We supply small butchers and home kitchens, and want to add a hand-cranked vertical sausage stuffer for the bench.
One person fills it, cranks it and guides the casing, a few kilos of meat at a time.

1. We expect to sell 3,000 a year.
2. It takes at least 1.8 litres of minced meat in one filling.
3. It works at a meat pressure of 0.2 MPa, with no more than 80 N of push on the crank.
4. A full charge goes out in 12 turns of the crank or fewer. The piston comes back for the next filling in 4 turns or fewer.
5. If the outlet blocks and the user leans on the crank with 80 N, nothing is permanently bent or broken.
6. The meat chamber opens by hand for filling and stays open by itself. The piston stays up meanwhile without being held.
7. The filling tube is 22 mm outside, to suit our customers' casings, with at least 150 mm of straight length. It changes without tools. The passage is 18 mm or wider all the way, for coarse mince.
8. Air trapped over the meat gets out without going into the sausage, and suction does not hold the piston on its way back.
9. Everything that touches meat comes off the machine without tools, for washing by hand, and suits food contact.
10. It stands firm on a smooth bench at working pressure, without screws or clamps.
11. For storage, with the piston down and the crank and filling tube off, it fits a space 310 mm wide, 280 mm deep and 560 mm high.
12. It weighs no more than 9 kg, so that one person can carry it.

The designer's answer:

**What the meat asks of the hand**

The bore sets everything else. A 90 mm bore needs 283 mm of depth for 1.8 litres, 80 mm more than a 112 mm bore needs for 2 litres, and the frame grows with it past 560 mm. A 140 mm bore raises the thrust to 3.1 kN, and floor, pins and bolts must follow. I take 112 mm. At 0.2 MPa the thrust is 0.2 × 9,852 mm² = 1.97 kN.

The piston travels 232 mm, from the chamber's floor to 26 mm above its rim. One speed cannot serve. Four turns back means 58 mm a turn, and pushing meat at that rate takes 1,970 N × 58 mm / (2π × 210 mm) = 87 N on a 210 mm crank, before any friction. So there are two speeds.

For the blocked outlet, 80 N on the crank is 16.8 Nm. With about a fifth lost to friction this gives some 0.33 MPa. I design for 0.35 MPa, or 3.45 kN.

**A rack and two shafts, one crank**

A screw with a 4 mm lead would need 58 turns each way. A toothed rack is quicker and can be driven at two rates. The rack is a 22 mm round bar of C45, chromed, with module 2 teeth at the rear and more than 17 mm of metal behind their roots.

The fast shaft's 13-tooth pinion moves the rack 82 mm a turn. The slow shaft has 12 teeth driving a 38-tooth gear on the fast shaft, so it moves the rack 25.8 mm a turn. The gears stay in mesh, and the user changes speed by moving the crank from one square shaft end to the other. Shafts and gear are case-hardening steel, turned, hobbed, hardened and ground.

A pawl would hold the raised piston but would need releasing. Instead, three disc springs press the slow shaft against a nylon washer with 250 N. I estimate 0.7 Nm of drag against the 0.4 Nm that crank, rack and piston can exert.

A grey iron casting, the gear seat, guides the rack over 97 mm and carries both shafts. It is sand cast with one parting plane, and both shaft bores are machined from the same side.

**Two plates in tension**

A single column behind the chamber would stand about 75 mm off the rack's line and take 3,450 N × 75 mm = 260 Nm of bending, which swings the piston off its bore. Two side plates, 140 mm apart, take the thrust as an almost straight pull. Each carries 1.7 kN on about 210 mm² at its narrowest, or 8 MPa. They are 2 mm 304 sheet, laser cut and bent, with edges turned outward for stiffness. A window in each, 74 mm wide and 98 mm high, takes off 0.11 kg below the lower pins, where no stuffing load passes. Two M8 bolts join each to the gear seat through close 8.3 mm holes, because these aim the rack at the bore. I estimate that bolts and brackets can still put the piston 1.0 mm off the bore. Its own 0.8 mm a side and 0.3 mm of play at the cylinder's pins make 1.1 mm, too close to rely on. The tolerances must be added up before release, and the piston turned smaller if it can rub.

The covers are 1 mm sheet, with clinch nuts for threads. The base is an inverted tray of 1.5 mm sheet, drawn in one shallow stroke.

**A chamber that leans back**

A chamber that only lifts out would have to be carried full at each filling. This one tilts back 55 degrees on two pins and rests on two stops, close to its balance when empty and well past it when full. The same lower pins carry the stuffing load through brackets on the cylinder. Pushed upright, two upper brackets ride over a second pair of pins and drop into place. On the return stroke the seal drags the cylinder up 4.6 mm until these brackets hold it. From the tilted position it lifts off.

The cylinder is 304, 1.5 mm thick, deep drawn with anneals between draws. A rolled and welded tube would put a seam under the seal. A flat floor would bend at 0.75 × 0.35 × 51.5² / 1.5² = 309 MPa and yield, so the floor is dished to a 300 mm radius. The rim is curled outward, which leads the seal in and leaves no sharp edge.

**Piston, air and outlet**

The piston is cast aluminium, drilled and turned, with a moulded silicone gasket. The gasket's lip is 114 mm across when free and faces the meat, so pressure tightens it. A spring holds a small valve open for the trapped air. Meat pushes it shut at about 2 N, and on the return it opens again and breaks the suction.

The outlet leaves under the floor through a drawn elbow and a turned spigot with an M56 × 2 thread. A forged nut with three lobes clamps the nozzle's flange by hand. The nozzle is a 22 × 1 mm tube, 169 mm long, welded to a pressed cone.

**Crank and stance**

The arm is die-cast aluminium of I section, 25 mm deep at the hub. At 80 N it bends there at roughly 20 MPa. A ball plunger holds it on the shaft, and a moulded polypropylene grip spins on a steel axle.

With the crank at the top, 48 N acts 636 mm above the bench and tips the machine with 30 Nm. Its weight resists about 7 Nm. The rest puts 35 N on each of four suction feet, which hold 95 N each. There are eight, four along the front and four along the rear.

**What is bought**

Screws, nuts, washers, clinch nuts, cross pin, circlip, bush, disc springs, friction washer, ball plunger, piston stud, weld studs, stop pins and suction feet.

**Putting it together**

1. Weld the cylinder's fittings and the nozzle, and build up the piston.
2. Slide the rack into the gear seat. Push the seat and the large gear over the fast shaft, then fit the circlip and cross pin.
3. Add the disc springs, slow shaft and friction washer.
4. Put on the covers, screw the piston to the rack and push the cylinder over it, so that it squares the frame.
5. Bolt on the side plates, screw the covers, and bolt on the base with its feet.
6. Fit nozzle, nut and crank.

**Check against the brief**

1. Volume: met. Drawing, casting and moulding tools suit 3,000 a year, and the flat work needs only laser and press brake.
2. Capacity: met, 2.0 litres to the rim. About 0.2 litre stays behind in the floor's dish, the elbow and the spigot.
3. Hand force: to be tested. It is 1,970 N × 25.8 mm / (2π × 210 mm) = 39 N without friction and about 48 N with a fifth lost. The seal's drag comes on top, and a dry gear head could pass 80 N, so the gears need their food-grade grease.
4. Turns: met, 9 out and 2.8 back.
5. Blocked outlet: to be tested. I estimate 160 to 175 MPa in the cylinder, below the 210 MPa yield of 304. With no friction, 80 N would give 0.42 MPa and 190 to 208 MPa, so the real loss must be measured and the cylinder thickened if it is small. Nothing limits the torque, so a harder push can bend the cylinder.
6. Opening: met for access. That cylinder and piston stay put is to be tested. The empty cylinder's balance must first be worked out with the nozzle on, and the stops moved for more tilt if it can swing shut. Grease must be kept off the nylon washer. The tilted rim reaches about 55 mm behind the base.
7. Filling tube: met, 22 mm outside, 169 mm straight and 20 mm clear at the narrowest.
8. Air: to be tested.
9. Washing: removal is met, as cylinder, nut, nozzle and piston come off by hand. Taking the valve out of the piston needs a screwdriver and a coin. To wash behind it without tools it needs a knurled screw, which isn't in the model yet. Food contact is to be tested, the bare aluminium piston above all.
10. Standing: to be tested. The feet should hold up to about 110 N on the crank, if the four in a row share the pull evenly. Beyond that, or on bare wood, the machine must be steadied or clamped. Whether bare wood counts as a smooth bench is still to be asked of the buyer. A user who leans on the crank with 80 N puts (51 − 7) Nm / (4 × 168 mm) = 65 N on each of four feet. With only two in a row it would be 131 N each, and the machine would tip. A pull test must show that the feet hold with a margin.
11. Storage: met, 276 × 246 × 502 mm.
12. Mass: to be tested. With solid side plates I estimate 9.12 kg, which is too much. I keep the iron gear seat and the 2 mm plates, which hold the rack in line, and the plates' two windows take off 0.22 kg. That gives 8.90 kg and leaves only 0.10 kg for any error in my estimate, so the machine must be weighed, and the base lightened if it is over.

design.py (build123d, millimetres) builds the pieces and their assembly, and ends with product, the parts list, where each made piece names the folder of its shop programs. Its other words: bodies: what moves as one, the first standing still; joins: how the copies of a body hold; joints: a tree, each at 0 in the pose drawn; after: joints that move first; holds_by: the pair that keeps a setting, or hand, or load; stops: copies that meet at the end of a range; couples: gears, screws, belts and cables; followers: pushed along until they touch; springs: their two ends; order: each copy with the way it comes from, and how far; show: about six seconds of the product at work; comes_out: pulls right out; in_place: wound, tied or threaded where it sits; yearly: how many are made in a year; spec: the ratings, loads, sizes and flows of such a product; turn: leaves its place by turning. Part 1 of 2:

FILE: design.py
"""Vertical sausage stuffer: 2 litres, two-speed rack drive."""
from math import acos, asin, atan, cos, degrees, pi, radians, sin, sqrt, tan

from build123d import *


# Base and feet
FOOT_D, FOOT_NECK, FOOT_H, FOOT_X, FOOT_Y = 60, 16, 20, 100, 84  # suction feet, four along the front and four along the rear
BASE_T, BASE_W, BASE_D, BASE_DROP = 1.5, 276, 246, 17.5
DECK_W, DECK_D, DECK_Z = 224, 190, FOOT_H + BASE_T
BASE_R, HIP_R, RIM_CORNER_R = 5, 7, 5  # the draw's radii; the hips are rounded
BASE_BOLT_X, BASE_BOLT_Y = 84, 37

# Side plates and covers
FRAME_W, FRAME_D, FRAME_H = 140, 100, 480  # between the plates, front to back, above the deck
TOP_Z = DECK_Z + FRAME_H
PLATE_T, PLATE_H, FLANGE, FLANGE_Z, FLANGE_R = 2, FRAME_H - 1, 14, 7, 4
TOE, TOE_R, RELIEF = 28, 6, 2.5
WINDOW_W, WINDOW_H, WINDOW_R, WINDOW_Z = 74, 98, 10, 61  # saves weight below the lower pins; the last is its middle, above the deck
COVER_T, COVER_H = 1, 112
TAB, TAB_GAP, LIP, CLINCH_D, SEAM_Z, SEAM = 18, 2, 15, 5.4, 72, 0.5  # the two covers meet at the rear
COVER_Z = TOP_Z - COVER_H
SCREW_Y, SCREW_ZS, LIP_SCREWS = 39, (404, 485), [(-47, -42.5), (47, -42.5)]
RACK_HOLE, HUB_HOLE, SHAFT_HOLE = 24, 33, 19
M4_CLEAR, M8_CLEAR, M10_CLEAR = 4.5, 9, 10.5
PIN_Z, PIN_PITCH, PIN_D = 162, 128, 16  # heads of M10 socket screws: the lower two carry the cylinder, the upper two latch it
SEAT_Z, SEAT_BOLT_Y, SEAT_BOLT_DZ = 442, -10, 41
SEAT_HOLE = 8.3  # close on the M8 bolts, which aim the rack at the cylinder

# Rack
RACK_D, RACK_TOP, RACK_MODULE = 22, 541, 2

# Gearing
PRESSURE_ANGLE, SHIFT, BACKLASH, PLAY = 20, 0.3, 0.1, 0.05
PINION_TEETH, GEAR_MODULE, GEAR_TEETH, SLOW_TEETH = 13, 1.25, 38, 12
RACK_L, RACK_GAPS, GAPS_BELOW, RACK_TAP = 340, 41, 32.5, 18
RACK_PITCH, PITCH_LINE = pi * RACK_MODULE, RACK_D / 2 - RACK_MODULE
CENTRES, SLOW_ANGLE = GEAR_MODULE * (GEAR_TEETH + SLOW_TEETH) / 2, radians(54)
FAST_Y, FAST_Z = PITCH_LINE + RACK_MODULE * (PINION_TEETH / 2 + SHIFT), SEAT_Z + 9
SLOW_Y, SLOW_Z = FAST_Y - CENTRES * cos(SLOW_ANGLE), FAST_Z - CENTRES * sin(SLOW_ANGLE)
RACK_Z = RACK_TOP - RACK_L
FIRST_GAP = FAST_Z - RACK_Z - GAPS_BELOW * RACK_PITCH

# Gear seat, shafts and gear; places are along the shafts from the rack's axis
SEAT_DRAFT, SEAT_R, SEAT_STOCK, SEAT_TAP, SEAT_D, LEG, GUIDE_D = 2, 2.5, 3.5, 15, 18, 16, 32
SEAT_HALF = SEAT_BOLT_DZ + LEG / 2
BOSS_D, BOSS_H, TIP_BOSS_X, TIP_BOSS_H = 44, 44, -33.5, 28
LUG_X, LUG_H, LUG_D, CHEEK_X, CHEEK_D = 23.5, 27, 19, (53, 66), 12
FAST_TIP_D, FAST_D, FAST_TIP_X, PINION_W, END_PLAY = 16, 32, -34, 18, 0.3
CLIP_X, CLIP_T, CLIP_GROOVE_D, CLIP_GROOVE_W = -30.5, 1, 15.2, 1.1  # circlip DIN 471, 16 x 1
SLOW_TIP_D, SLOW_NECK_D, SLOW_D, SLOW_TIP_X, BUSH_D, BUSH_L = 10, 12, 22, 12, 12, 10
GEAR_X, GEAR_W, GEAR_L, GEAR_HUB_D = 25, 14, 26, 42
CROSS_PIN_D, CROSS_PIN_L, CROSS_PIN_EDGE = 5, 40, 8  # the last from the hub's end to the pin's centre
CROSS_PIN_X = GEAR_X + GEAR_L - CROSS_PIN_EDGE
# Three disc springs press the slow shaft on a nylon washer at the side plate with 250 N; the drag keeps the raised piston up
DISCS, DISC_D, DISC_BORE, DISC_T, DISC_FREE, DISC_SQUEEZE, FRICTION_T = 3, 20, 10.2, 0.5, 1.15, 0.45, 3
DISC_H, SLOW_TEETH_X, SLOW_SHOULDER_X = DISC_FREE - DISC_SQUEEZE, GEAR_X - 1, FRAME_W / 2 - FRICTION_T
DISC_X = SLOW_TEETH_X - DISCS * DISC_H
END_D, SQUARE, SQUARE_X, END_X, LEAD_D, LEAD_L, EDGE = 16, 12, 81, 103, 9, 5, 0.5
DIMPLE_X, DIMPLE_D, DRILL_POINT = 92, 2.4, radians(118)
DIMPLE_DEPTH = DIMPLE_D / 2 / tan(DRILL_POINT / 2)
CENTRE_D, CENTRE_DEPTH = 2.5, 2.2  # 60 degree centre holes

# Crank and grip
CRANK_R, CRANK_OFFSET, KNEE_Z, KNEE_R = 210, 65, 62, 30
HUB_D, HUB_L, SOCKET, EYE_D, EYE_L = 26, 42, SQUARE + 0.2, 22, 18
ARM_W, ARM_D, ARM_ROOT_D, ARM_ROOT, ARM_WALL, ARM_WEB, ARM_DRAFT = 14, 20, 25, 20, 3.8, 3, 3
ROOT_R, SOCKET_R, CHANNEL_Z, CHANNEL_END_R, CHANNEL_FLOOR_R = 2.5, 1, 10, 3, 2
GRIP_L, GRIP_D, GRIP_WAIST_D, GRIP_WAIST, GRIP_END_D, GRIP_PARTING = 80, 20, 23, 64, 28, 76
AXLE_D, AXLE_L, AXLE_HEAD_D, AXLE_HEAD_H, AXLE_THREAD, AXLE_KEY = 12, 62, 17, 8, 26, 6
AXLE_SOCKET, AXLE_NECK, AXLE_RELIEF, LOCK_NUT_H, GRIP_PLAY = 4, 7.8, 3, 8.4, 0.3

# Cylinder, brackets and outlet
BORE, WALL, CYLINDER_H, CYLINDER_Z, FLOOR_R, BEAD_D, CURL = 112, 1.5, 207, 130, 4.5, 6, 290
CYLINDER_R, KNUCKLE_R = BORE / 2 + WALL, BORE / 2 - FLOOR_R
DISH_R = 300  # the floor is dished to bear the pressure
DISH_Z = WALL + FLOOR_R + sqrt((DISH_R - FLOOR_R) ** 2 - KNUCKLE_R**2)
BRACKET_X, BRACKET_T, BRACKET_R, SLOT = FRAME_W / 2 - 0.75, 2, 2, PIN_D + 0.6
PIVOT_YS, PIVOT_ZS, PIVOT_GUIDE, PIVOT_FLARE = (-17, 20), (-22, 58), 10, 3.5
LATCH_YS, LATCH_H, MOUTH, MOUTH_SLOPE = (-16, 22), 42, 22, 15
HOOK, NOTCH = 2, 2.3  # from the latch's middle: to the pin at rest, to the centre of each notch
FILLING, STOP_D, STOP_L, STOP_Y = 55, 7.1, 10, 40  # tilted for filling, the pivot brackets lie on two stop pins
STOP_Z = PIN_Z + (STOP_Y * cos(radians(FILLING)) - PIVOT_YS[1] - STOP_D / 2) / sin(radians(FILLING))
ELBOW_D, ELBOW_Y, OUTLET_Z = 62, -21, 92
ELBOW_H = CYLINDER_Z - OUTLET_Z + DISH_Z - sqrt((DISH_R + WALL) ** 2 - (ELBOW_D / 2 - WALL) ** 2 - ELBOW_Y**2)
NECK_D, SPIGOT_BORE, THREAD_D, THREAD_PITCH, THREAD_LEAD, SPIGOT_L, SPIGOT_THREAD = 46, 42, 56, 2, 1.5, 57, 20  # M56 x 2
NECK_START = sqrt((ELBOW_D / 2 - WALL) ** 2 - (NECK_D / 2) ** 2)
NUT_D, NUT_L, NUT_LIP, NUT_HOLE, NUT_RECESS, NUT_RELIEF, NUT_DRAFT = 64, 20, 3, 48, 0.7, 4.15, 5
LOBE_R, LOBE_W, LOBE_ROOT, LOBE_BLEND, LOBE_T, LOBE_SWEEP, LOBE_ANGLE = 46, 19, 56, 12, 4, 6, 52
NOZZLE_D, NOZZLE_T, NOZZLE_L = 22, 1, 169
CONE_FLANGE_D, CONE_ROOT_D, CONE_TIP_D, CONE_L, CONE_R = 52, 42, 26.5, 22, 2

# Piston, gasket and air valve
PISTON_D, PISTON_T, PISTON_NOSE, PISTON_HUB_D, PISTON_H = BORE - 1.6, 17, 3, 30, 30
STUD_L, PISTON_TAP = 30, 17
SEAL_D, SEAL_Z, SEAL_W, GASKET_BORE = 100, 5, 8, 99
LIP_D, HEEL_D, GASKET_H, LIP_T, NOTCH_W, NOTCH_H = BORE + 2, 107.5, 7.6, 1.5, 2.5, 3.5
VALVE_Y, VALVE_HEAD_D, VALVE_HEAD_H, VALVE_STEM_D, VALVE_LIFT = 36, 22, 3, 6, 2
VALVE_SLOT_W, VALVE_SLOT_DEPTH = 2, 1.5
RECESS_D, POCKET_D, POCKET_Z, STEM_HOLE, VALVE_TAP = 24, 16, 13, 6.2, 9
VENTS, VENT_D, VENT_R = 4, 3, 6.3
SPRING_D, SPRING_WIRE, SPRING_L = 9, 0.6, POCKET_Z - VALVE_HEAD_H
PISTON_Z = RACK_Z - PISTON_H

# Bought parts
M4_WASHER, M4_LOCK, M8_LOCK, M10_WASHER, M10_LOCK = 0.8, 0.9, 2, 2, 2.2
PLUNGER_D, PLUNGER_L, BALL_D = 4, 9, 2.5
BALL_OUT = SQUARE / 2 - DIMPLE_DEPTH + BALL_D / 2 / sin(DRILL_POINT / 2)  # seated in a dimple

UP = (Align.CENTER, Align.CENTER, Align.MIN)
DOWN = (Align.CENTER, Align.CENTER, Align.MAX)
SIDES = (-1, 1)


# Shared sketches and features

def bent(points, thickness, radius=None):
    """Section of bent sheet about its middle line; the inside radius is one thickness unless given."""
    with BuildSketch() as section:
        with BuildLine():
            FilletPolyline(*points, radius=(radius or thickness) + thickness / 2)
        trace(line_width=thickness)
    return section.sketch


def turned(*points):
    """Solid of revolution about z, from (diameter, z) corners."""
    with BuildPart() as body:
        with BuildSketch(Plane.XZ):
            Polygon(*[(d / 2, z) for d, z in points], align=None)
        revolve()
    return body.part


def tip_d(module, teeth, shift):
    return module * (teeth + 2 + 2 * shift)


def gear_outline(module, teeth, shift):
    """Involute spur gear with a tooth on +x."""
    angle, pitch_r, tip_r = radians(PRESSURE_ANGLE), module * teeth / 2, tip_d(module, teeth, shift) / 2
    base_r, root_r = pitch_r * cos(angle), pitch_r + (shift - 1.25) * module
    half = (module * (pi / 2 + 2 * shift * tan(angle)) - BACKLASH) / (2 * pitch_r) + tan(angle) - angle
    start_r = max(base_r, root_r + 0.35 * module)
    flank = [(r, half - tan(acos(base_r / r)) + acos(base_r / r)) for r in (start_r + (tip_r - start_r) * i / 5 for i in range(6))]
    foot = flank[0][1] + 0.25 * module / root_r

    def at(r, a):
        return r * cos(a), r * sin(a)

    with BuildLine() as tooth:
        for s in SIDES:
            side = Spline(*[at(r, s * a) for r, a in reversed(flank)])
            TangentArc(side @ 1, at(root_r, s * foot), tangent=side % 1)
        ThreePointArc(at(tip_r, -flank[-1][1]), at(tip_r, 0), at(tip_r, flank[-1][1]))
        ThreePointArc(at(root_r, foot), at(root_r, pi / teeth), at(root_r, 2 * pi / teeth - foot))
    return Face(Wire([edge.rotate(Axis.Z, 360 * k / teeth) for k in range(teeth) for edge in tooth.edges()]))


# Frame

def base_form(under=0):
    """All that lies below the base's top skin, or below the skin that is `under` beneath it."""
    inset = 2 * under * tan(radians(22.5))
    with BuildPart() as form:
        with BuildSketch(Plane.XY.offset(-under)):
            Rectangle(DECK_W - inset, DECK_D - inset)
        with BuildSketch(Plane.XY.offset(-under - BASE_DROP)):
            Rectangle(DECK_W - inset + 2 * BASE_DROP, DECK_D - inset + 2 * BASE_DROP)
        loft(ruled=True)
        fillet(form.edges().group_by(Axis.Z)[1], HIP_R - under)
        fillet(form.edges().group_by(Axis.Z)[-1], BASE_R - under)
        with Locations((0, 0, -under - BASE_DROP)):
            Box(BASE_W + 60, BASE_D + 60, 30 - under, align=DOWN)
        fillet(form.faces().filter_by(Plane.XY).sort_by(Axis.Z)[1].inner_wires()[0].edges(), BASE_R + under)
    return form.part


def make_base():
    with BuildPart() as base:
        add(base_form())
        add(base_form(BASE_T), mode=Mode.SUBTRACT)
        with BuildSketch():
            RectangleRounded(BASE_W, BASE_D, RIM_CORNER_R)
        extrude(amount=2 * BASE_DROP, both=True, mode=Mode.INTERSECT)
        with GridLocations(2 * BASE_BOLT_X, 2 * BASE_BOLT_Y, 2, 2):
            Hole(M8_CLEAR / 2)
    return base.part


def plate_holes(crank_side):
    """(y, height above the deck, diameter) of the holes in a side plate's web."""
    holes = [(s * SCREW_Y, z, M4_CLEAR) for s in SIDES for z in SCREW_ZS]
    holes += [(SEAT_BOLT_Y, SEAT_Z + s * SEAT_BOLT_DZ, SEAT_HOLE) for s in SIDES]
    holes += [(0, z, M10_CLEAR) for z in (PIN_Z, PIN_Z + PIN_PITCH)]
    if crank_side:
        holes += [(FAST_Y, FAST_Z, SHAFT_HOLE), (SLOW_Y, SLOW_Z, SHAFT_HOLE)]
    return [(y, z - DECK_Z, d) for y, z, d in holes]


def side_plate(crank_side):
    mid, edge = PLATE_T / 2, (FRAME_D - PLATE_T) / 2
    with BuildPart() as plate:
        with BuildSketch(Plane.XY.offset(FLANGE_Z)):  # web and edge flanges
            add(bent([(FLANGE, -edge), (mid, -edge), (mid, edge), (FLANGE, edge)], PLATE_T))
        extrude(amount=PLATE_H - FLANGE_Z)
        fillet(plate.edges().filter_by(Axis.Y).group_by(Axis.X)[-1].group_by(Axis.Z)[-1], FLANGE_R)
        with BuildSketch(Plane.XZ):  # toe
            add(bent([(mid, FLANGE_Z), (mid, mid), (TOE, mid)], PLATE_T))
        extrude(amount=FRAME_D / 2, both=True)
        fillet(plate.edges().filter_by(Axis.Z).group_by(Axis.X)[-1], TOE_R)
        with BuildSketch(Plane.YZ):  # window, bend reliefs and holes
            with Locations((0, WINDOW_Z)):
                RectangleRounded(WINDOW_W, WINDOW_H, WINDOW_R)
            with Locations([(s * FRAME_D / 2, FLANGE_Z - RELIEF / 2) for s in SIDES]):
                SlotOverall(4 * PLATE_T + 2 * RELIEF, RELIEF)
            for y, z, d in plate_holes(crank_side):
                with Locations((y, z)):
                    Circle(d / 2)
        extrude(amount=2 * PLATE_T, mode=Mode.SUBTRACT)
        with Locations([(BASE_BOLT_X - FRAME_W / 2, s * BASE_BOLT_Y, PLATE_T) for s in SIDES]):
            Hole(M8_CLEAR / 2, PLATE_T)
    return plate.part


def make_right_plate():
    return side_plate(crank_side=True)


def make_left_plate():
    return mirror(side_plate(crank_side=False), Plane.YZ)


def tab_screws(side):
    """On the inside of a cover's tabs, z pointing inward."""
    return [Plane((t * (FRAME_W / 2 - COVER_T), side * SCREW_Y, z - COVER_Z), z_dir=(-t, 0, 0)) for z in SCREW_ZS for t in SIDES]


def cover(section, walls, hole, lip_hole):
    """Sheet bent to a (y, z) section. Each wall (side, from z, to z) has two tabs, with holes for clinch nuts."""
    bend, x, y, inner = 2 * COVER_T, (FRAME_W - COVER_T) / 2, (FRAME_D - COVER_T) / 2, FRAME_D / 2 - TAB
    with BuildPart() as sheet:
        with BuildSketch(Plane.YZ):
            add(bent(section, COVER_T))
        extrude(amount=FRAME_W / 2, both=True)
        with GridLocations(FRAME_W, FRAME_D, 2, 2):  # room for the tabs and their reliefs
            Box(5 * COVER_T, 2 * bend, 2 * COVER_H, mode=Mode.SUBTRACT)
        for s, low, high in walls:
            with BuildSketch(Plane.XY.offset(low)):
                add(bent([(-x, s * inner), (-x, s * y), (x, s * y), (x, s * inner)], COVER_T))
            extrude(amount=high - low)
            with Locations([seat for seat in tab_screws(s) if low < seat.origin.Z < high]):
                Hole(CLINCH_D / 2, COVER_T)
        with Locations(LIP_SCREWS):
            Cylinder(lip_hole / 2, 2 * COVER_T, mode=Mode.SUBTRACT)
        Hole(hole / 2)
    return sheet.part


def make_gear_cover():
    """Lip, front, top and the upper part of the rear."""
    mid, gap = COVER_T / 2, 2 * COVER_T + TAB_GAP
    y, top = FRAME_D / 2 - mid, COVER_H - mid
    with BuildPart() as hood:
        add(cover([(LIP - FRAME_D / 2, mid), (-y, mid), (-y, top), (y, top), (y, SEAM_Z)],
                  [(-1, gap, COVER_H - gap), (1, SEAM_Z, COVER_H - gap)], RACK_HOLE, CLINCH_D))
        with Locations([(s * FRAME_W / 2, -FRAME_D / 2) for s in SIDES]):  # the lip is as narrow as the bends
            Box(5 * COVER_T, 2 * LIP, COVER_T, align=UP, mode=Mode.SUBTRACT)
    return hood.part


def make_lower_cover():
    """Floor and the lower part of the rear."""
    y, floor, high = (FRAME_D - COVER_T) / 2, -COVER_T / 2, SEAM_Z - SEAM
    return cover([(2 * COVER_T - FRAME_D / 2, floor), (y, floor), (y, high)], [(1, COVER_T + TAB_GAP, high)], HUB_HOLE, M4_CLEAR)


# Drive

def seat_pad(xs, zs, depth, crown):
    """A drafted block on the parting plane; its long edges are rounded to `crown`."""
    width, height = xs[1] - xs[0], zs[1] - zs[0]
    with BuildPart() as pad:
        for plane, size, mode in ((Plane.XZ, width, Mode.ADD), (Plane.YZ, height, Mode.INTERSECT)):
            with BuildSketch(plane) as view:
                Trapezoid(size, abs(depth), 90 - SEAT_DRAFT, align=(Align.CENTER, Align.MIN))
                fillet(view.vertices().group_by(Axis.Y)[-1], crown if size == min(width, height) else SEAT_R)
            extrude(amount=FRAME_W, both=True, mode=mode)
    return Plane((sum(xs) / 2, 0, sum(zs) / 2), x_dir=(1, 0, 0), z_dir=(0, depth, 0)) * pad.part


def seat_casting():
    """Rack guide, four legs and the shafts' bosses, drafted both ways from y = 0."""
    high, reach, fast, slow = SEAT_HALF, FRAME_W / 2 + SEAT_STOCK, FAST_Z - SEAT_Z, SLOW_Z - SEAT_Z

    def about(middle, size):
        return middle - size / 2, middle + size / 2

    with BuildPart() as casting:
        for s in SIDES:
            add(seat_pad((-reach, reach), about(s * SEAT_BOLT_DZ, LEG), -SEAT_D, SEAT_R + 2))
            add(seat_pad(about(0, GUIDE_D), (-high - 2, high - 1), s * GUIDE_D / 2, GUIDE_D / 2 - 2))
        for depth in (LUG_D, -LUG_H / 2):
            add(seat_pad((-5, LUG_X), about(slow, LUG_H), depth, LUG_H / 2 - 2))
        add(seat_pad(CHEEK_X, (2 - high, slow + SLOW_D / 2 + 6), 1 - SEAT_D, SEAT_R + 1))
        add(seat_pad(CHEEK_X, (2 - high, high - 2), CHEEK_D, SEAT_R + 1))
        add(seat_pad(CHEEK_X, (slow - SLOW_D / 2 - 7, fast), LUG_D + 2, SEAT_R + 1))
        add(seat_pad(CHEEK_X, about(fast, BOSS_H + 5), BOSS_D, SEAT_R + 1))
        add(seat_pad(about(-1, GUIDE_D - 3), about(fast, BOSS_H), BOSS_D, SEAT_R + 1))
        add(seat_pad((TIP_BOSS_X, 0), about(fast, TIP_BOSS_H), FAST_Y + TIP_BOSS_H / 2, TIP_BOSS_H / 2 - 3))
    return casting.part


def make_gear_seat():
    with BuildPart() as seat:
        add(seat_casting())
        with Locations((0, 0, -SEAT_HALF)):  # the legs' ends and the guide's lower end are faced
            Box(FRAME_W, 200, 200, align=UP, mode=Mode.INTERSECT)
        Hole(RACK_D / 2)
        for y, z, d, tip, step, end in ((FAST_Y, FAST_Z, FAST_D, FAST_TIP_D, -PINION_W / 2 - END_PLAY, TIP_BOSS_X), (SLOW_Y, SLOW_Z, SLOW_D, BUSH_D, DISC_X, 0)):
            with Locations(Plane((FRAME_W / 2, y, z - SEAT_Z), z_dir=(1, 0, 0))):
                CounterBoreHole(tip / 2, d / 2, FRAME_W / 2 - step, FRAME_W / 2 - end)
        with Locations(Plane((CLIP_X, FAST_Y, FAST_Z - SEAT_Z), z_dir=(-1, 0, 0))):  # spot face for the circlip
            Cylinder(FAST_D / 2, SEAT_STOCK, align=UP, mode=Mode.SUBTRACT)
        with Locations([Plane((s * FRAME_W / 2, SEAT_BOLT_Y, t * SEAT_BOLT_DZ), z_dir=(s, 0, 0)) for s in SIDES for t in SIDES]):
            add(tapped_hole(8, 1.25, SEAT_TAP), mode=Mode.SUBTRACT)
    return seat.part


def tapped_hole(d, pitch, depth):
    """A blind thread below z = 0, with the tap drill's run-on and point."""
    core, floor = round(d - pitch + 0.01, 1), depth + 3 * pitch
    return turned((0, 0), (d, 0), (d, -depth), (core, -depth), (core, -floor), (0, -floor - 0.3 * core))


def drive_shaft(tip, tip_x, teeth, teeth_x, neck, journal, journal_x):
    """A pinion shaft. The crank's square has a tapered lead-in, and a dimple in each flat for the ball plunger."""
    tip, journal, (start, shoulder) = tip - PLAY, journal - PLAY, journal_x
    with BuildPart() as shaft:
        add(turned((0, tip_x + CENTRE_DEPTH), (CENTRE_D, tip_x), (tip - 2 * EDGE, tip_x), (tip, tip_x + EDGE), (tip, teeth_x[0]),
                   (neck, teeth_x[0]), (neck, start), (journal - 2 * EDGE, start), (journal, start + EDGE), (journal, shoulder),
                   (END_D, shoulder), (END_D, END_X - LEAD_L), (LEAD_D, END_X), (CENTRE_D, END_X), (0, END_X - CENTRE_DEPTH)))
        with BuildSketch(Plane.XY.offset(teeth_x[0])):
            add(gear_outline(*teeth, SHIFT))
        extrude(amount=teeth_x[1] - teeth_x[0])
        with BuildSketch(Plane.XY.offset(SQUARE_X)):
            Circle(END_D)
            Rectangle(SQUARE, SQUARE, mode=Mode.SUBTRACT)
        extrude(amount=END_X - SQUARE_X, mode=Mode.SUBTRACT)
        with Locations(DIMPLES):
            Cone(0, DIMPLE_D / 2, DIMPLE_DEPTH, align=DOWN, mode=Mode.SUBTRACT)
    return shaft.part


DIMPLES = [Plane((x * SQUARE / 2, y * SQUARE / 2, DIMPLE_X), z_dir=(x, y, 0)) for x, y in ((1, 0), (0, 1), (-1, 0), (0, -1))]

FAST_SHAFT = (FAST_TIP_D, FAST_TIP_X, (RACK_MODULE, PINION_TEETH), (-PINION_W / 2, PINION_W / 2), FAST_TIP_D, FAST_D, (GEAR_X - 0.5, CHEEK_X[1]))
SLOW_SHAFT = (SLOW_TIP_D, SLOW_TIP_X, (GEAR_MODULE, SLOW_TEETH), (SLOW_TEETH_X, GEAR_X + GEAR_W), SLOW_NECK_D, SLOW_D, (CHEEK_X[0], SLOW_SHOULDER_X))

def make_fast_shaft():
    with BuildPart() as shaft:
        add(drive_shaft(*FAST_SHAFT))
        with Locations(Plane((0, 0, CROSS_PIN_X), z_dir=(1, 0, 0))):
            Hole(CROSS_PIN_D / 2)
        with Locations((0, 0, CLIP_X - CLIP_GROOVE_W)):
            add(ring(FAST_TIP_D, CLIP_GROOVE_D, CLIP_GROOVE_W), mode=Mode.SUBTRACT)
    return shaft.part


def make_slow_shaft():
    return drive_shaft(*SLOW_SHAFT)


def make_large_gear():
    with BuildPart() as gear:
        with BuildSketch():
            add(gear_outline(GEAR_MODULE, GEAR_TEETH, -SHIFT))
        extrude(amount=GEAR_W)
        Cylinder(GEAR_HUB_D / 2, GEAR_L, align=UP)
        Hole(FAST_D / 2)
        chamfer(gear.edges().filter_by(GeomType.CIRCLE).filter_by(lambda e: e.is_closed and e.radius == FAST_D / 2), EDGE)
        with Locations(Plane((0, 0, CROSS_PIN_X - GEAR_X), z_dir=(1, 0, 0))):
            Hole(CROSS_PIN_D / 2)
    return gear.part


def make_rack():
    d, slope = RACK_D - 2 * PLAY, tan(radians(PRESSURE_ANGLE))
    root, half = PITCH_LINE - 1.25 * RACK_MODULE, (RACK_PITCH / 2 + BACKLASH) / 2
    with BuildPart() as rack:
        add(turned((0, 0), (d - 2, 0), (d, 1), (d, RACK_L - 1), (d - 2, RACK_L), (0, RACK_L)))
        with BuildSketch(Plane.YZ):  # teeth at the rear
            with Locations([(0, FIRST_GAP + k * RACK_PITCH) for k in range(RACK_GAPS)]):
                Polygon(*[(y, s * (half + (y - PITCH_LINE) * slope)) for y, s in ((root, -1), (d / 2 + 1, -1), (d / 2 + 1, 1), (root, 1))], align=None)
        extrude(amount=RACK_D, both=True, mode=Mode.SUBTRACT)
        add(tapped_hole(10, 1.5, RACK_TAP), rotation=(180, 0, 0), mode=Mode.SUBTRACT)
    return rack.part


def crank_casting():
    """Hub, offset arm of I section and eye, parted at y = 0. The arm deepens toward the hub and is blended into it."""
    mid, taper = CRANK_OFFSET - EYE_L / 2, degrees(atan((ARM_ROOT_D - ARM_D) / 2 / CRANK_R))

    def band(width, start, end):
        slope = (mid - ARM_ROOT) / KNEE_Z
        return bent([(ARM_ROOT + slope * start, -start), (mid, -KNEE_Z), (mid, -end)], width, KNEE_R - width / 2)

    def boss(d, x, length, z):
        return Plane((x, 0, z), x_dir=(0, 0, 1), z_dir=(1, 0, 0)) * turned((0, 0), (d - 2, 0), (d, 1), (d, length - 1), (d - 2, length), (0, length))

    with BuildPart() as crank:
        with BuildSketch(Plane.XZ):
            add(band(ARM_W, -ARM_W, CRANK_R))
            split(bisect_by=Plane.XZ)
        extrude(amount=HUB_D / 2, taper=ARM_DRAFT)
        split(bisect_by=Plane.XZ.offset(ARM_ROOT_D / 2).rotated((taper, 0, 0)), keep=Keep.BOTTOM)
        fillet(crank.faces().sort_by(Axis.Y)[0].edges(), 1)
        add(boss(HUB_D, 0, HUB_L, 0))
        split(bisect_by=Plane.XZ)
        hub = crank.faces().filter_by(GeomType.CYLINDER).sort_by(SortBy.AREA)[-1]
        fillet(hub.edges().filter_by(lambda e: e.center().Y < -0.1 and 2 < e.center().X < HUB_L - 2), ROOT_R)
        with BuildSketch(Plane.XZ.offset(HUB_D / 2)) as channel:
            add(band(ARM_W - 2 * ARM_WALL, CHANNEL_Z, CRANK_R - 4))
            fillet(channel.vertices().sort_by(Axis.Y)[-2:], CHANNEL_END_R)
        extrude(amount=(ARM_WEB - HUB_D) / 2, taper=ARM_DRAFT, mode=Mode.SUBTRACT)
        fillet(crank.faces().filter_by(Plane.XZ).sort_by(Axis.Y)[-2].edges(), CHANNEL_FLOOR_R)
        mirror(about=Plane.XZ)
        add(boss(EYE_D, CRANK_OFFSET - EYE_L, EYE_L, -CRANK_R))
    return crank.part


def make_crank():
    with BuildPart() as crank:
        add(crank_casting())
        with BuildSketch(Plane.YZ):
            RectangleRounded(SOCKET, SOCKET, SOCKET_R)
            with Locations((0, -CRANK_R)):
                Circle(10 / 2)  # M10
        extrude(amount=CRANK_OFFSET + 1, mode=Mode.SUBTRACT)
        with Locations(Plane((DIMPLE_X - SQUARE_X, 0, 0), z_dir=(0, 1, 0))):
            Cylinder(PLUNGER_D / 2, HUB_D, align=UP, mode=Mode.SUBTRACT)  # M4
    return crank.part


def make_grip():
    bore, sink, step = AXLE_D / 2 + 0.15, AXLE_HEAD_D / 2 + 0.2, AXLE_L - 2 * GRIP_PLAY
    end = GRIP_END_D / 2
    with BuildPart() as grip:
        with BuildSketch(Plane.XZ):
            with BuildLine():
                shank = Line((GRIP_D / 2, 0), (GRIP_WAIST_D / 2, GRIP_WAIST))
                TangentArc(shank @ 1, (end, GRIP_PARTING), tangent=shank % 1)
                RadiusArc((end, GRIP_PARTING), (end - 3, GRIP_L), -4.5)
                Polyline((end - 3, GRIP_L), (sink + 1.7, GRIP_L), (sink + 1.5, GRIP_PARTING), (sink + 0.1, step + AXLE_HEAD_H), (sink, step),
                         (bore + 1.1, step), (bore, 0), shank @ 0)
            make_face()
        revolve()
    return grip.part


def make_grip_axle():
    top = AXLE_L + AXLE_HEAD_H
    floor = top - AXLE_SOCKET - 1
    with BuildPart() as axle:
        add(turned((0, CENTRE_DEPTH - AXLE_THREAD), (CENTRE_D, -AXLE_THREAD), (8, -AXLE_THREAD), (10, 1 - AXLE_THREAD), (10, -AXLE_RELIEF), (AXLE_NECK, -AXLE_RELIEF), (AXLE_NECK, 0),
                   (AXLE_D, 0), (AXLE_D, AXLE_L), (AXLE_HEAD_D, AXLE_L), (AXLE_HEAD_D, top - 1), (AXLE_HEAD_D - 2, top), (0, top)))
        with BuildSketch(Plane.XY.offset(top)):
            RegularPolygon(AXLE_KEY / 2, 6, major_radius=False)
        extrude(amount=-AXLE_SOCKET, mode=Mode.SUBTRACT)
        add(turned((0, top), (AXLE_KEY, top), (AXLE_KEY, floor), (0, floor - 0.3 * AXLE_KEY)), mode=Mode.SUBTRACT)
    return axle.part


# Food path

def cup_line(depth, curl, skirt):
    """Floor, wall and rim in section, `depth` under the cup's inside. The rim turns through `curl` degrees and runs on straight for `skirt`."""
    slope, top = asin(KNUCKLE_R / (DISH_R - FLOOR_R)), CYLINDER_H - BEAD_D / 2
    with BuildLine() as line:
        CenterArc((0, DISH_Z), DISH_R + depth, -90, degrees(slope))
        knuckle = CenterArc((KNUCKLE_R, WALL + FLOOR_R), FLOOR_R + depth, degrees(slope) - 90, 90 - degrees(slope))
        wall = Line(knuckle @ 1, (BORE / 2 + depth, top))
        rim = JernArc(wall @ 1, (0, 1), BEAD_D / 2 - depth, -curl)
        if skirt:
            Line(rim @ 1, rim @ 1 + skirt * (rim % 1))
    return line.wire()


def cup(curl, skirt=0):
    inside, outside = (cup_line(depth, curl, skirt) for depth in (0, WALL))
    with BuildPart() as cylinder:
        with BuildSketch(Plane.XZ):
            with BuildLine():
                add([inside, outside])
                for end in (0, 1):
                    Line(inside @ end, outside @ end)
            make_face()
        revolve()
        with Locations((0, ELBOW_Y)):
            Hole(ELBOW_D / 2 - WALL)
    return cylinder.part


def make_cylinder():
    return cup(CURL)


def on_cylinder(y):
    return sqrt(CYLINDER_R**2 - y**2)


def pivot_outline(front, rear):
    """The slot is open downward, with a flared mouth. Its straight sides guide the cylinder as it lifts in the latch."""
    half, (low, high), centre = SLOT / 2, PIVOT_ZS, (PIN_D - SLOT) / 2
    with BuildSketch() as outline:
        with Locations((front, low)):
            Rectangle(rear - front, high - low, align=Align.MIN)
        with Locations((0, centre)):
            Circle(half, mode=Mode.SUBTRACT)
        Polygon((-half, centre), (-half, low), (half + PIVOT_FLARE, low), (half, -PIVOT_GUIDE), (half, centre), align=None, mode=Mode.SUBTRACT)
        fillet(outline.vertices().group_by(Axis.Y)[0].sort_by(Axis.X)[1:3], BRACKET_R)
    return outline.sketch


def make_right_pivot_bracket():
    mid = BRACKET_T / 2
    x, front, rear = BRACKET_X - mid, PIVOT_YS[0] + mid, PIVOT_YS[1] - mid
    with BuildPart() as bracket:
        with BuildSketch(Plane.XY.offset(PIVOT_ZS[0])):
            add(bent([(on_cylinder(front + mid), front), (x, front), (x, rear), (on_cylinder(rear - mid), rear)], BRACKET_T))
        extrude(amount=PIVOT_ZS[1] - PIVOT_ZS[0])
        with BuildSketch(Plane.YZ):
            add(pivot_outline(-CYLINDER_R, CYLINDER_R))
        extrude(amount=FRAME_W, mode=Mode.INTERSECT)
    return bracket.part


def make_left_pivot_bracket():
    return mirror(make_right_pivot_bracket(), Plane.YZ)


def latch_outline(height):
    """A T slot. The mouth's slope lifts the cylinder until the upper notch drops over the pin; the lower notch holds it down on the return stroke."""
    front, rear = LATCH_YS
    with BuildSketch() as outline:
        with Locations((front, 0)):
            Rectangle(rear - front, height, align=(Align.MIN, Align.CENTER))
            Trapezoid(MOUTH, -front, 90 - MOUTH_SLOPE, rotation=-90, align=(Align.CENTER, Align.MIN), mode=Mode.SUBTRACT)
        SlotCenterToCenter(2 * NOTCH, SLOT, rotation=90, mode=Mode.SUBTRACT)
        fillet(outline.vertices().filter_by(lambda v: v.X < 0 and abs(v.Y) < MOUTH), BRACKET_R)
    return outline.sketch


def make_latch_bracket():
    x, z = BRACKET_X - BRACKET_T / 2, (LATCH_H - BRACKET_T) / 2
    with BuildPart() as bracket:
        with BuildSketch(Plane.XZ.offset(-LATCH_YS[1])):
            add(bent([(0, z), (x, z), (x, -z), (0, -z)], BRACKET_T))
        extrude(amount=LATCH_YS[1] - LATCH_YS[0])
        Cylinder(CYLINDER_R, 2 * LATCH_H, mode=Mode.SUBTRACT)
        with BuildSketch(Plane.YZ):
            add(latch_outline(2 * LATCH_H))
        extrude(amount=FRAME_W, mode=Mode.INTERSECT)
    return bracket.part


def elbow_form(radius):
    with BuildPart() as form:
        Cylinder(radius, ELBOW_H + 10, align=UP)
        Sphere(radius, arc_size2=0, align=DOWN)
    return form.part


def make_elbow():
    with BuildPart() as elbow:
        add(elbow_form(ELBOW_D / 2))
        add(elbow_form(ELBOW_D / 2 - WALL), mode=Mode.SUBTRACT)
        split(bisect_by=Plane((0, 0, ELBOW_H)).rotated((degrees(atan(ELBOW_Y / DISH_R)), 0, 0)), keep=Keep.BOTTOM)  # meets the dished floor
        with BuildSketch(Plane.XZ):
            Circle(NECK_D / 2 + 0.1)
        extrude(amount=ELBOW_D, mode=Mode.SUBTRACT)
    return elbow.part


def make_spigot():
    root, lead = SPIGOT_L - SPIGOT_THREAD, THREAD_LEAD
    with BuildPart() as spigot:
        add(turned((SPIGOT_BORE, NECK_START), (NECK_D, NECK_START), (NECK_D, root), (THREAD_D - 2 * lead, root), (THREAD_D, root + lead),
                   (THREAD_D, SPIGOT_L - lead), (THREAD_D - 2 * lead, SPIGOT_L), (SPIGOT_BORE, SPIGOT_L)))
        with BuildSketch(Plane.XZ):  # saddle, flush with the elbow's bore
            Circle(ELBOW_D / 2 - WALL)
        extrude(amount=-NECK_D, mode=Mode.SUBTRACT)
    return spigot.part


def lobe_outline():
    with BuildSketch() as outline:
        Circle(NUT_D / 2 + 1.5)
        with PolarLocations(0, 3, LOBE_ANGLE):
            Polygon((0, -LOBE_ROOT / 2), (LOBE_R, -LOBE_W / 2), (LOBE_R, LOBE_W / 2), (0, LOBE_ROOT / 2), align=None)
        corners = outline.vertices().sort_by_distance((0, 0))
        fillet(corners[-6:], 3)
        fillet(outline.vertices().sort_by_distance((0, 0))[:6], LOBE_BLEND)
    return outline.sketch


def nut_disc():
    """Barrel and a swept-back flange, from which the lobes are cut; the front face is z = 0."""
    barrel, front, reach, draft = NUT_D / 2, NUT_D / 2 - 2, LOBE_R + 3, tan(radians(NUT_DRAFT))
    with BuildPart() as disc:
        with BuildSketch(Plane.XZ) as section:
            Polygon((0, 0), (0, -NUT_L), (barrel - (NUT_L - LOBE_T) * draft, -NUT_L), (barrel, -LOBE_T - 1),
                    (reach, -LOBE_T - LOBE_SWEEP), (reach, -LOBE_SWEEP), (front, 0), align=None)
            fillet(section.vertices().sort_by_distance((barrel, -LOBE_T))[0], 2)
            fillet(section.vertices().sort_by_distance((front, 0))[0], 8)
        revolve()
    return disc.part


def nut_forging():
    with BuildPart() as nut:
        add(nut_disc())
        with BuildSketch(Plane.XY.offset(-NUT_L)):
            offset(lobe_outline(), (NUT_L - LOBE_T - LOBE_SWEEP) * tan(radians(NUT_DRAFT)))
        extrude(amount=NUT_L, taper=NUT_DRAFT, mode=Mode.INTERSECT)
    return nut.part


def make_locking_nut():
    recess, step, relief = CONE_FLANGE_D + 0.4, NUT_LIP + NUT_RECESS, NUT_LIP + NUT_RECESS + NUT_RELIEF  # the recess centres the nozzle
    with BuildPart() as nut:
        add(nut_forging())
        add(turned((0, 0), (NUT_HOLE, 0), (NUT_HOLE, -NUT_LIP), (recess, -NUT_LIP), (recess, -step), (THREAD_D + 0.6, -step), (THREAD_D + 0.6, -relief), (THREAD_D, -relief),
                   (THREAD_D, -NUT_L), (0, -NUT_L)), mode=Mode.SUBTRACT)  # M56 x 2 with its relief
    return nut.part


def cone_section(flange_d, hole_d):
    mid = NOZZLE_T / 2
    return bent([(flange_d / 2, mid), (CONE_ROOT_D / 2 - mid, mid), (CONE_TIP_D / 2 - mid, CONE_L - mid), (hole_d / 2, CONE_L - mid)], NOZZLE_T, CONE_R)


def make_nozzle_cone():
    with BuildPart() as cone:
        with BuildSketch(Plane.XZ):
            add(cone_section(CONE_FLANGE_D, NOZZLE_D - 2 * NOZZLE_T))
        revolve()
    return cone.part


def make_nozzle_tube():
    with BuildPart() as tube:
        Cylinder(NOZZLE_D / 2, NOZZLE_L, align=UP)
        Hole(NOZZLE_D / 2 - NOZZLE_T)
    return tube.part


def make_piston():
    seat = VALVE_HEAD_H + VALVE_LIFT
    with BuildPart() as piston:
        add(turned((0, 0), (2 * KNUCKLE_R, 0), (PISTON_D, PISTON_NOSE), (PISTON_D, SEAL_Z), (SEAL_D, SEAL_Z), (SEAL_D, SEAL_Z + SEAL_W),
                   (PISTON_D, SEAL_Z + SEAL_W), (PISTON_D, PISTON_T - 1), (PISTON_D - 2, PISTON_T), (PISTON_HUB_D, PISTON_T),
                   (PISTON_HUB_D, PISTON_H - 1), (PISTON_HUB_D - 2, PISTON_H), (0, PISTON_H)))
        with Locations((0, 0, PISTON_H)):
            add(tapped_hole(10, 1.5, PISTON_TAP), mode=Mode.SUBTRACT)
        with Locations(Pos(0, VALVE_Y) * Rot(180, 0, 0)):
            CounterBoreHole(STEM_HOLE / 2, RECESS_D / 2, seat)
            Cylinder(POCKET_D / 2, POCKET_Z, align=DOWN, mode=Mode.SUBTRACT)
        with Locations((0, VALVE_Y)), PolarLocations(VENT_R, VENTS):
            Hole(VENT_D / 2)
    return piston.part


def make_gasket():
    heel = LIP_D - 2 * (LIP_T + NOTCH_W)
    return turned((GASKET_BORE, 0), (heel, 0), (heel + 1, NOTCH_H), (heel + 2, NOTCH_H), (LIP_D - 2 * LIP_T, 0), (BORE + 0.4, 0), (LIP_D, LIP_T),
                  (HEEL_D, GASKET_H), (GASKET_BORE, GASKET_H))  # drawn as moulded; the bevelled lip faces the meat


def make_valve_pin():
    with BuildPart() as pin:
        add(turned((0, 0), (VALVE_HEAD_D - 2 * EDGE, 0), (VALVE_HEAD_D, EDGE), (VALVE_HEAD_D, VALVE_HEAD_H), (VALVE_STEM_D, VALVE_HEAD_H),
                   (VALVE_STEM_D, PISTON_T), (0, PISTON_T)))
        with Locations((0, 0, PISTON_T)):
            add(tapped_hole(4, 0.7, VALVE_TAP), mode=Mode.SUBTRACT)
        Box(VALVE_HEAD_D, VALVE_SLOT_W, VALVE_SLOT_DEPTH, align=UP, mode=Mode.SUBTRACT)  # a coin holds the pin while its screw is turned
    return pin.part


def make_valve_spring():
    return ring(SPRING_D, SPRING_D - 2 * SPRING_WIRE, SPRING_L)


# Bought parts

def ring(outside, bore, height):
    with BuildPart() as washer:
        Cylinder(outside / 2, height, align=UP)
        Hole(bore / 2)
    return washer.part


def hexagon(flats, height):
    edge = 0.06 * flats
    with BuildPart() as body:
        with BuildSketch():
            RegularPolygon(flats / 2, 6, major_radius=False)
        extrude(amount=height)
        add(turned((0, 0), (flats, 0), (1.16 * flats, edge), (1.16 * flats, height - edge), (flats, height), (0, height)), mode=Mode.INTERSECT)
    return body.part


def shank(d, length):
    return turned((0, 0), (0, -length), (d - 1, -length), (d, 0.5 - length), (d, 0))


def make_hex_bolt():
    with BuildPart() as bolt:
        add([hexagon(13, 5.3), shank(8, 16)])
    return bolt.part


def make_nut(d, flats, height):
    with BuildPart() as nut:
        add(hexagon(flats, height))
        Hole(d / 2)
    return nut.part


def make_dome_nut():
    with BuildPart() as nut:
        add(hexagon(16, 8))
        Cylinder(7.6, 12.4, align=UP)
        with Locations((0, 0, 12.4)):
            Sphere(7.6, arc_size1=0, align=UP)
        Cylinder(5, 12, align=UP, mode=Mode.SUBTRACT)
    return nut.part


def make_socket_screw():
    with BuildPart() as screw:
        add([turned((0, 0), (16, 0), (16, 9), (14.2, 10), (0, 10)), shank(10, 16)])
        with BuildSketch(Plane.XY.offset(10)):
            RegularPolygon(4, 6, major_radius=False)
        extrude(amount=-5.5, mode=Mode.SUBTRACT)
    return screw.part


def make_pan_screw():
    with BuildPart() as screw:
        Cylinder(4, 3.1, align=UP)
        fillet(screw.edges().sort_by(Axis.Z)[-1], 1.8)
        for angle in (0, 90):
            with BuildSketch(Plane.XY.offset(3.1)):
                Rectangle(4.4, 1, rotation=angle)
            extrude(amount=-1.8, taper=8, mode=Mode.SUBTRACT)
        add(shank(4, 8))
    return screw.part


def make_spring_washer(outside, bore, height):
    with BuildPart() as washer:
        add(ring(outside, bore, height))
        with Locations(Location((outside / 2, 0, height / 2), (30, 0, 0))):
            Box(outside / 2, 0.5, 4 * height, mode=Mode.SUBTRACT)
    return washer.part


def make_spring_pin():
    d, length = CROSS_PIN_D, CROSS_PIN_L
    with BuildPart() as pin:
        add(turned((d - 2, 0), (d - 2, -length), (d - 1, -length), (d, 1 - length), (d, -1), (d - 1, 0)))
        with Locations((0, -d / 2, 0)):
            Box(0.6, d, length, align=DOWN, mode=Mode.SUBTRACT)
    return pin.part


def make_ball_plunger():
    with BuildPart() as sleeve:
        add(shank(PLUNGER_D, PLUNGER_L))
        Cylinder(BALL_D / 2 + 0.05, PLUNGER_L - 3, align=DOWN, mode=Mode.SUBTRACT)
        with Locations((0, 0, -PLUNGER_L)):
            Box(PLUNGER_D, 0.6, 0.7, align=UP, mode=Mode.SUBTRACT)
    return sleeve.part


def make_circlip():
    inner, band, lug, wide, gap, hole = CLIP_GROOVE_D / 2, 2.2, 3.7, 3.4, 3.3, 1.7
    across = (gap + wide) / 2
    with BuildPart() as clip:
        with BuildSketch() as flat:
            with Locations((0, 0.2 * band)):
                Circle(inner + 0.8 * band)
            with Locations([(s * across, -0.6 * inner) for s in SIDES]):
                Rectangle(wide, inner + lug, align=(Align.CENTER, Align.MAX))
            Circle(inner + lug, mode=Mode.INTERSECT)
            Circle(inner, mode=Mode.SUBTRACT)
            Rectangle(gap, inner + 2 * lug, align=(Align.CENTER, Align.MAX), mode=Mode.SUBTRACT)
            fillet(flat.vertices(), 0.15 * band)
            with Locations([(s * across, -sqrt((inner + lug - hole) ** 2 - across**2)) for s in SIDES]):
                Circle(hole / 2, mode=Mode.SUBTRACT)
        extrude(amount=CLIP_T)
    return clip.part


def make_disc_spring():
    return turned((DISC_D, 0), (DISC_D, DISC_T), (DISC_BORE, DISC_H), (DISC_BORE, DISC_H - DISC_T))  # as fitted


def make_clinch_nut():
    return turned((4, -0.9), (CLINCH_D, -0.9), (CLINCH_D, 0), (7.9, 0), (7.9, 2), (4, 2))


def make_stop_pin():
    return turned((0, 0), (9, 0), (9, 0.7), (STOP_D, 0.7), (STOP_D, STOP_L - EDGE), (STOP_D - 2 * EDGE, STOP_L), (0, STOP_L))

def make_weld_stud():
    return turned((0, 0), (0, -10), (5, -10), (6, -9.5), (6, -1), (7.5, -1), (7.5, 0))

def make_foot():
    return turned((8, 0), (8, -1.5), (6, -1.5), (6, -12), (0, -12), (0, 1 - FOOT_H), (FOOT_D - 16, -FOOT_H), (FOOT_D, -FOOT_H), (FOOT_D, 1 - FOOT_H),
                  (FOOT_NECK + 8, 6 - FOOT_H), (FOOT_NECK, 10 - FOOT_H), (FOOT_NECK, 0))  # pressed down on the bench


def on_plate(side, y, z):
    """On a side plate's outer face, z pointing outward."""
    return Plane((side * (FRAME_W / 2 + PLATE_T), y, z), x_dir=(0, 0, 1), z_dir=(side, 0, 0)).location


def on_shaft(x, y, z):
    return Pos(x, y, z) * Plane.YZ.location


def on_outlet(out):
    return Pos(0, ELBOW_Y - out, OUTLET_Z) * Rot(90, 0, 0)


if __name__ == "__main__":
    bolt, pan_screw, clinch_nut = make_hex_bolt(), make_pan_screw(), make_clinch_nut()
    lock_washer, small_washer = make_spring_washer(14.8, 8.1, M8_LOCK), ring(9, 4.3, M4_WASHER)
    pin, dome_nut = make_socket_screw(), make_dome_nut()
    pin_washer, pin_lock_washer = ring(20, 10.5, M10_WASHER), make_spring_washer(18.1, 10.2, M10_LOCK)
    base_nut, stud, foot = make_nut(8, 13, 6.8), make_weld_stud(), make_foot()
    latch_bracket, stop_pin, disc = make_latch_bracket(), make_stop_pin(), make_disc_spring()
    flip = Rot(180, 0, 0)
    corners = [(s, t) for s in SIDES for t in SIDES]
    feet = [Pos(x * FOOT_X, t * FOOT_Y, FOOT_H) for x in (-1, -1 / 3, 1 / 3, 1) for t in SIDES]
    toes = [Pos(s * BASE_BOLT_X, t * BASE_BOLT_Y, DECK_Z) for s, t in corners]
    legs = [on_plate(s, SEAT_BOLT_Y, SEAT_Z + t * SEAT_BOLT_DZ) for s, t in corners]
    pins = [on_plate(s, 0, z) for z in (PIN_Z, PIN_Z + PIN_PITCH) for s in SIDES]
    tabs = [on_plate(s, t * SCREW_Y, z) for s, t in corners for z in SCREW_ZS]
    lips = [Pos(*at, COVER_Z - COVER_T) * flip for at in LIP_SCREWS]
    nuts = [seat.location for s in SIDES for seat in tab_screws(s)] + [Pos(*at, COVER_T) for at in LIP_SCREWS]
    discs = [on_shaft(DISC_X + (k + k % 2) * DISC_H, SLOW_Y, SLOW_Z) * Rot(180 * (k % 2), 0, 0) for k in range(DISCS)]
    eye = on_shaft(SQUARE_X + CRANK_OFFSET, SLOW_Y, SLOW_Z - CRANK_R)
    valve = Pos(0, VALVE_Y, PISTON_Z)

    assembly = Compound(children=[
        Pos(0, 0, DECK_Z) * make_base(),  # Base-1
        *[at * stud for at in feet],  # Foot stud
        *[at * foot for at in feet],  # Foot
        Pos(-FRAME_W / 2, 0, DECK_Z) * make_left_plate(),  # Left plate-1
        Pos(FRAME_W / 2, 0, DECK_Z) * make_right_plate(),  # Right plate-1
        *[at * Pos(0, 0, PLATE_T) * lock_washer for at in toes] + [at * lock_washer for at in legs],  # Lock washer
        *[at * Pos(0, 0, PLATE_T + M8_LOCK) * bolt for at in toes] + [at * Pos(0, 0, M8_LOCK) * bolt for at in legs],  # Frame bolt
        *[at * Pos(0, 0, -BASE_T) * flip * base_nut for at in toes],  # Base nut
        *[at * Pos(0, 0, -PLATE_T) * flip * pin for at in pins],  # Support pin
        *[at * pin_washer for at in pins],  # Pin washer
        *[at * Pos(0, 0, M10_WASHER) * pin_lock_washer for at in pins],  # Pin lock washer
        *[at * Pos(0, 0, M10_WASHER + M10_LOCK) * dome_nut for at in pins],  # Dome nut
        *[on_plate(s, STOP_Y, STOP_Z) * Pos(0, 0, -PLATE_T) * flip * stop_pin for s in SIDES],  # Stop pin
        Pos(0, 0, COVER_Z) * make_gear_cover(),  # Gear cover-1
        Pos(0, 0, COVER_Z) * make_lower_cover(),  # Lower cover-1
        *[Pos(0, 0, COVER_Z) * at * clinch_nut for at in nuts],  # Clinch nut
        *[at * small_washer for at in tabs],  # Cover washer
        *[at * Pos(0, 0, M4_WASHER) * pan_screw for at in tabs] + [at * pan_screw for at in lips],  # Cover screw
        Pos(0, 0, SEAT_Z) * make_gear_seat(),  # Gear seat-1
        Pos(0, 0, RACK_Z) * make_rack(),  # Rack-1
        on_shaft(0, FAST_Y, FAST_Z) * make_fast_shaft(),  # Fast shaft-1
        on_shaft(0, SLOW_Y, SLOW_Z) * make_slow_shaft(),  # Slow shaft-1
        on_shaft(GEAR_X, FAST_Y, FAST_Z) * make_large_gear(),  # Large gear-1
        Pos(CROSS_PIN_X, FAST_Y + CROSS_PIN_L / 2, FAST_Z) * Rot(-90, 0, 0) * make_spring_pin(),  # Cross pin-1
        on_shaft(CLIP_X - CLIP_GROOVE_W, FAST_Y, FAST_Z) * make_circlip(),  # Circlip-1
        on_shaft(DISC_X - BUSH_L, SLOW_Y, SLOW_Z) * ring(BUSH_D, SLOW_TIP_D, BUSH_L),  # Bush-1
        *[at * disc for at in discs],  # Disc spring
        on_shaft(SLOW_SHOULDER_X, SLOW_Y, SLOW_Z) * ring(30, 17, FRICTION_T),  # Friction washer-1
        Pos(SQUARE_X, SLOW_Y, SLOW_Z) * make_crank(),  # Crank-1
        Pos(DIMPLE_X, SLOW_Y + SOCKET / 2, SLOW_Z) * Rot(90, 0, 0) * make_ball_plunger(),  # Ball plunger-1
        Pos(DIMPLE_X, SLOW_Y + BALL_OUT, SLOW_Z) * Sphere(BALL_D / 2),  # Plunger ball-1
        eye * make_nut(10, 16, LOCK_NUT_H),  # Axle nut-1
        eye * Pos(0, 0, LOCK_NUT_H) * make_grip_axle(),  # Grip axle-1
        eye * Pos(0, 0, LOCK_NUT_H + GRIP_PLAY) * make_grip(),  # Grip-1
        Pos(0, 0, CYLINDER_Z) * make_cylinder(),  # Cylinder-1
        Pos(0, 0, PIN_Z) * make_left_pivot_bracket(),  # Left pivot bracket-1
        Pos(0, 0, PIN_Z) * make_right_pivot_bracket(),  # Right pivot bracket-1
        *[Pos(0, 0, PIN_Z + PIN_PITCH - HOOK) * Rot(0, angle, 0) * latch_bracket for angle in (180, 0)],  # Latch bracket
        Pos(0, ELBOW_Y, OUTLET_Z) * make_elbow(),  # Elbow-1
        on_outlet(0) * make_spigot(),  # Spigot-1
        on_outlet(SPIGOT_L) * make_nozzle_cone(),  # Nozzle cone-1
        on_outlet(SPIGOT_L + CONE_L) * make_nozzle_tube(),  # Nozzle tube-1
        on_outlet(SPIGOT_L + NOZZLE_T + NUT_LIP) * make_locking_nut(),  # Locking nut-1
        Pos(0, 0, PISTON_Z) * make_piston(),  # Piston-1
        Pos(0, 0, RACK_Z + STUD_L / 2) * shank(10, STUD_L),  # Piston stud-1
        Pos(0, 0, PISTON_Z + SEAL_Z + (SEAL_W - GASKET_H) / 2) * make_gasket(),  # Gasket-1
        valve * make_valve_pin(),  # Valve pin-1
        valve * Pos(0, 0, VALVE_HEAD_H) * make_valve_spring(),  # Valve spring-1
        valve * Pos(0, 0, PISTON_T) * small_washer,  # Valve washer-1
        valve * Pos(0, 0, PISTON_T + M4_WASHER) * make_spring_washer(7.6, 4.1, M4_LOCK),  # Valve lock washer-1
        valve * Pos(0, 0, PISTON_T + M4_WASHER + M4_LOCK) * pan_screw,  # Valve screw-1
    ])


def made(name, material="stainless steel 304", finish="brushed stainless steel", **more):
    return {name: {"folder": name.lower().replace(" ", "_"), "material": material, "finish": finish, **more}}


def bought(name, what, finish="stainless steel", material="stainless steel 304", **more):
    return {name: {"bought": what, "finish": finish, "material": material, **more}}


def thread(male, d, pitch, start, end):
    return {"threads": [{"male": male, "d": d, "pitch": pitch, "from": start, "to": end}]}


def copies(name, *numbers):
    return [f"{name}-{n}" for n in numbers]


def put(names, way, travel):
    return {"put": names if isinstance(names, list) else [names], "from": way, "travel": travel}


X, Y, Z, LEFT, FRONT, BELOW = [1, 0, 0], [0, 1, 0], [0, 0, 1], [-1, 0, 0], [0, -1, 0], [0, 0, -1]
POLISHED, CASE_STEEL = "polished stainless steel", "case-hardening steel 16MnCr5"
RATIO, FEED = SLOW_TEETH / GEAR_TEETH, RACK_PITCH * PINION_TEETH / 360  # FEED: mm of rack for a degree of the fast shaft
LOWEST, HIGHEST = CYLINDER_Z + DISH_Z - sqrt(DISH_R**2 - KNUCKLE_R**2) - PISTON_Z, SEAT_Z - SEAT_HALF - RACK_Z
CRANK_DOWN, CRANK_UP = LOWEST / FEED / RATIO, HIGHEST / FEED / RATIO
BAR, HAND, HARD_BAR = 2, 80, 3.5  # working pressure; a hard push on the grip, and the pressure that it gives
PLUNGER = "ball plunger M4 x 9, slot, stainless steel, stroke 0.8, 4 to 9 N, thread lock"
BRACKETS = ["Left pivot bracket-1", "Latch bracket-1", "Right pivot bracket-1", "Latch bracket-2"]
CLINCHED = {"Gear cover-1": copies("Clinch nut", 1, 2, 3, 4, 7, 8, 9, 10), "Lower cover-1": copies("Clinch nut", 5, 6)}
THRUST = round(BAR / 10 * pi * BORE**2 / 4)

product = {
    "name": "Vertical sausage stuffer, 2 litres",
    "yearly": 3000,
    "pieces": {
        **made("Base"), **made("Left plate"), **made("Right plate"), **made("Gear cover"), **made("Lower cover"),
        **made("Gear seat", "cast iron", "grey paint"),
        **made("Rack", "steel C45", "chrome"),
        **made("Fast shaft", CASE_STEEL, "nickel"), **made("Slow shaft", CASE_STEEL, "nickel"), **made("Large gear", CASE_STEEL, "blackened steel"),
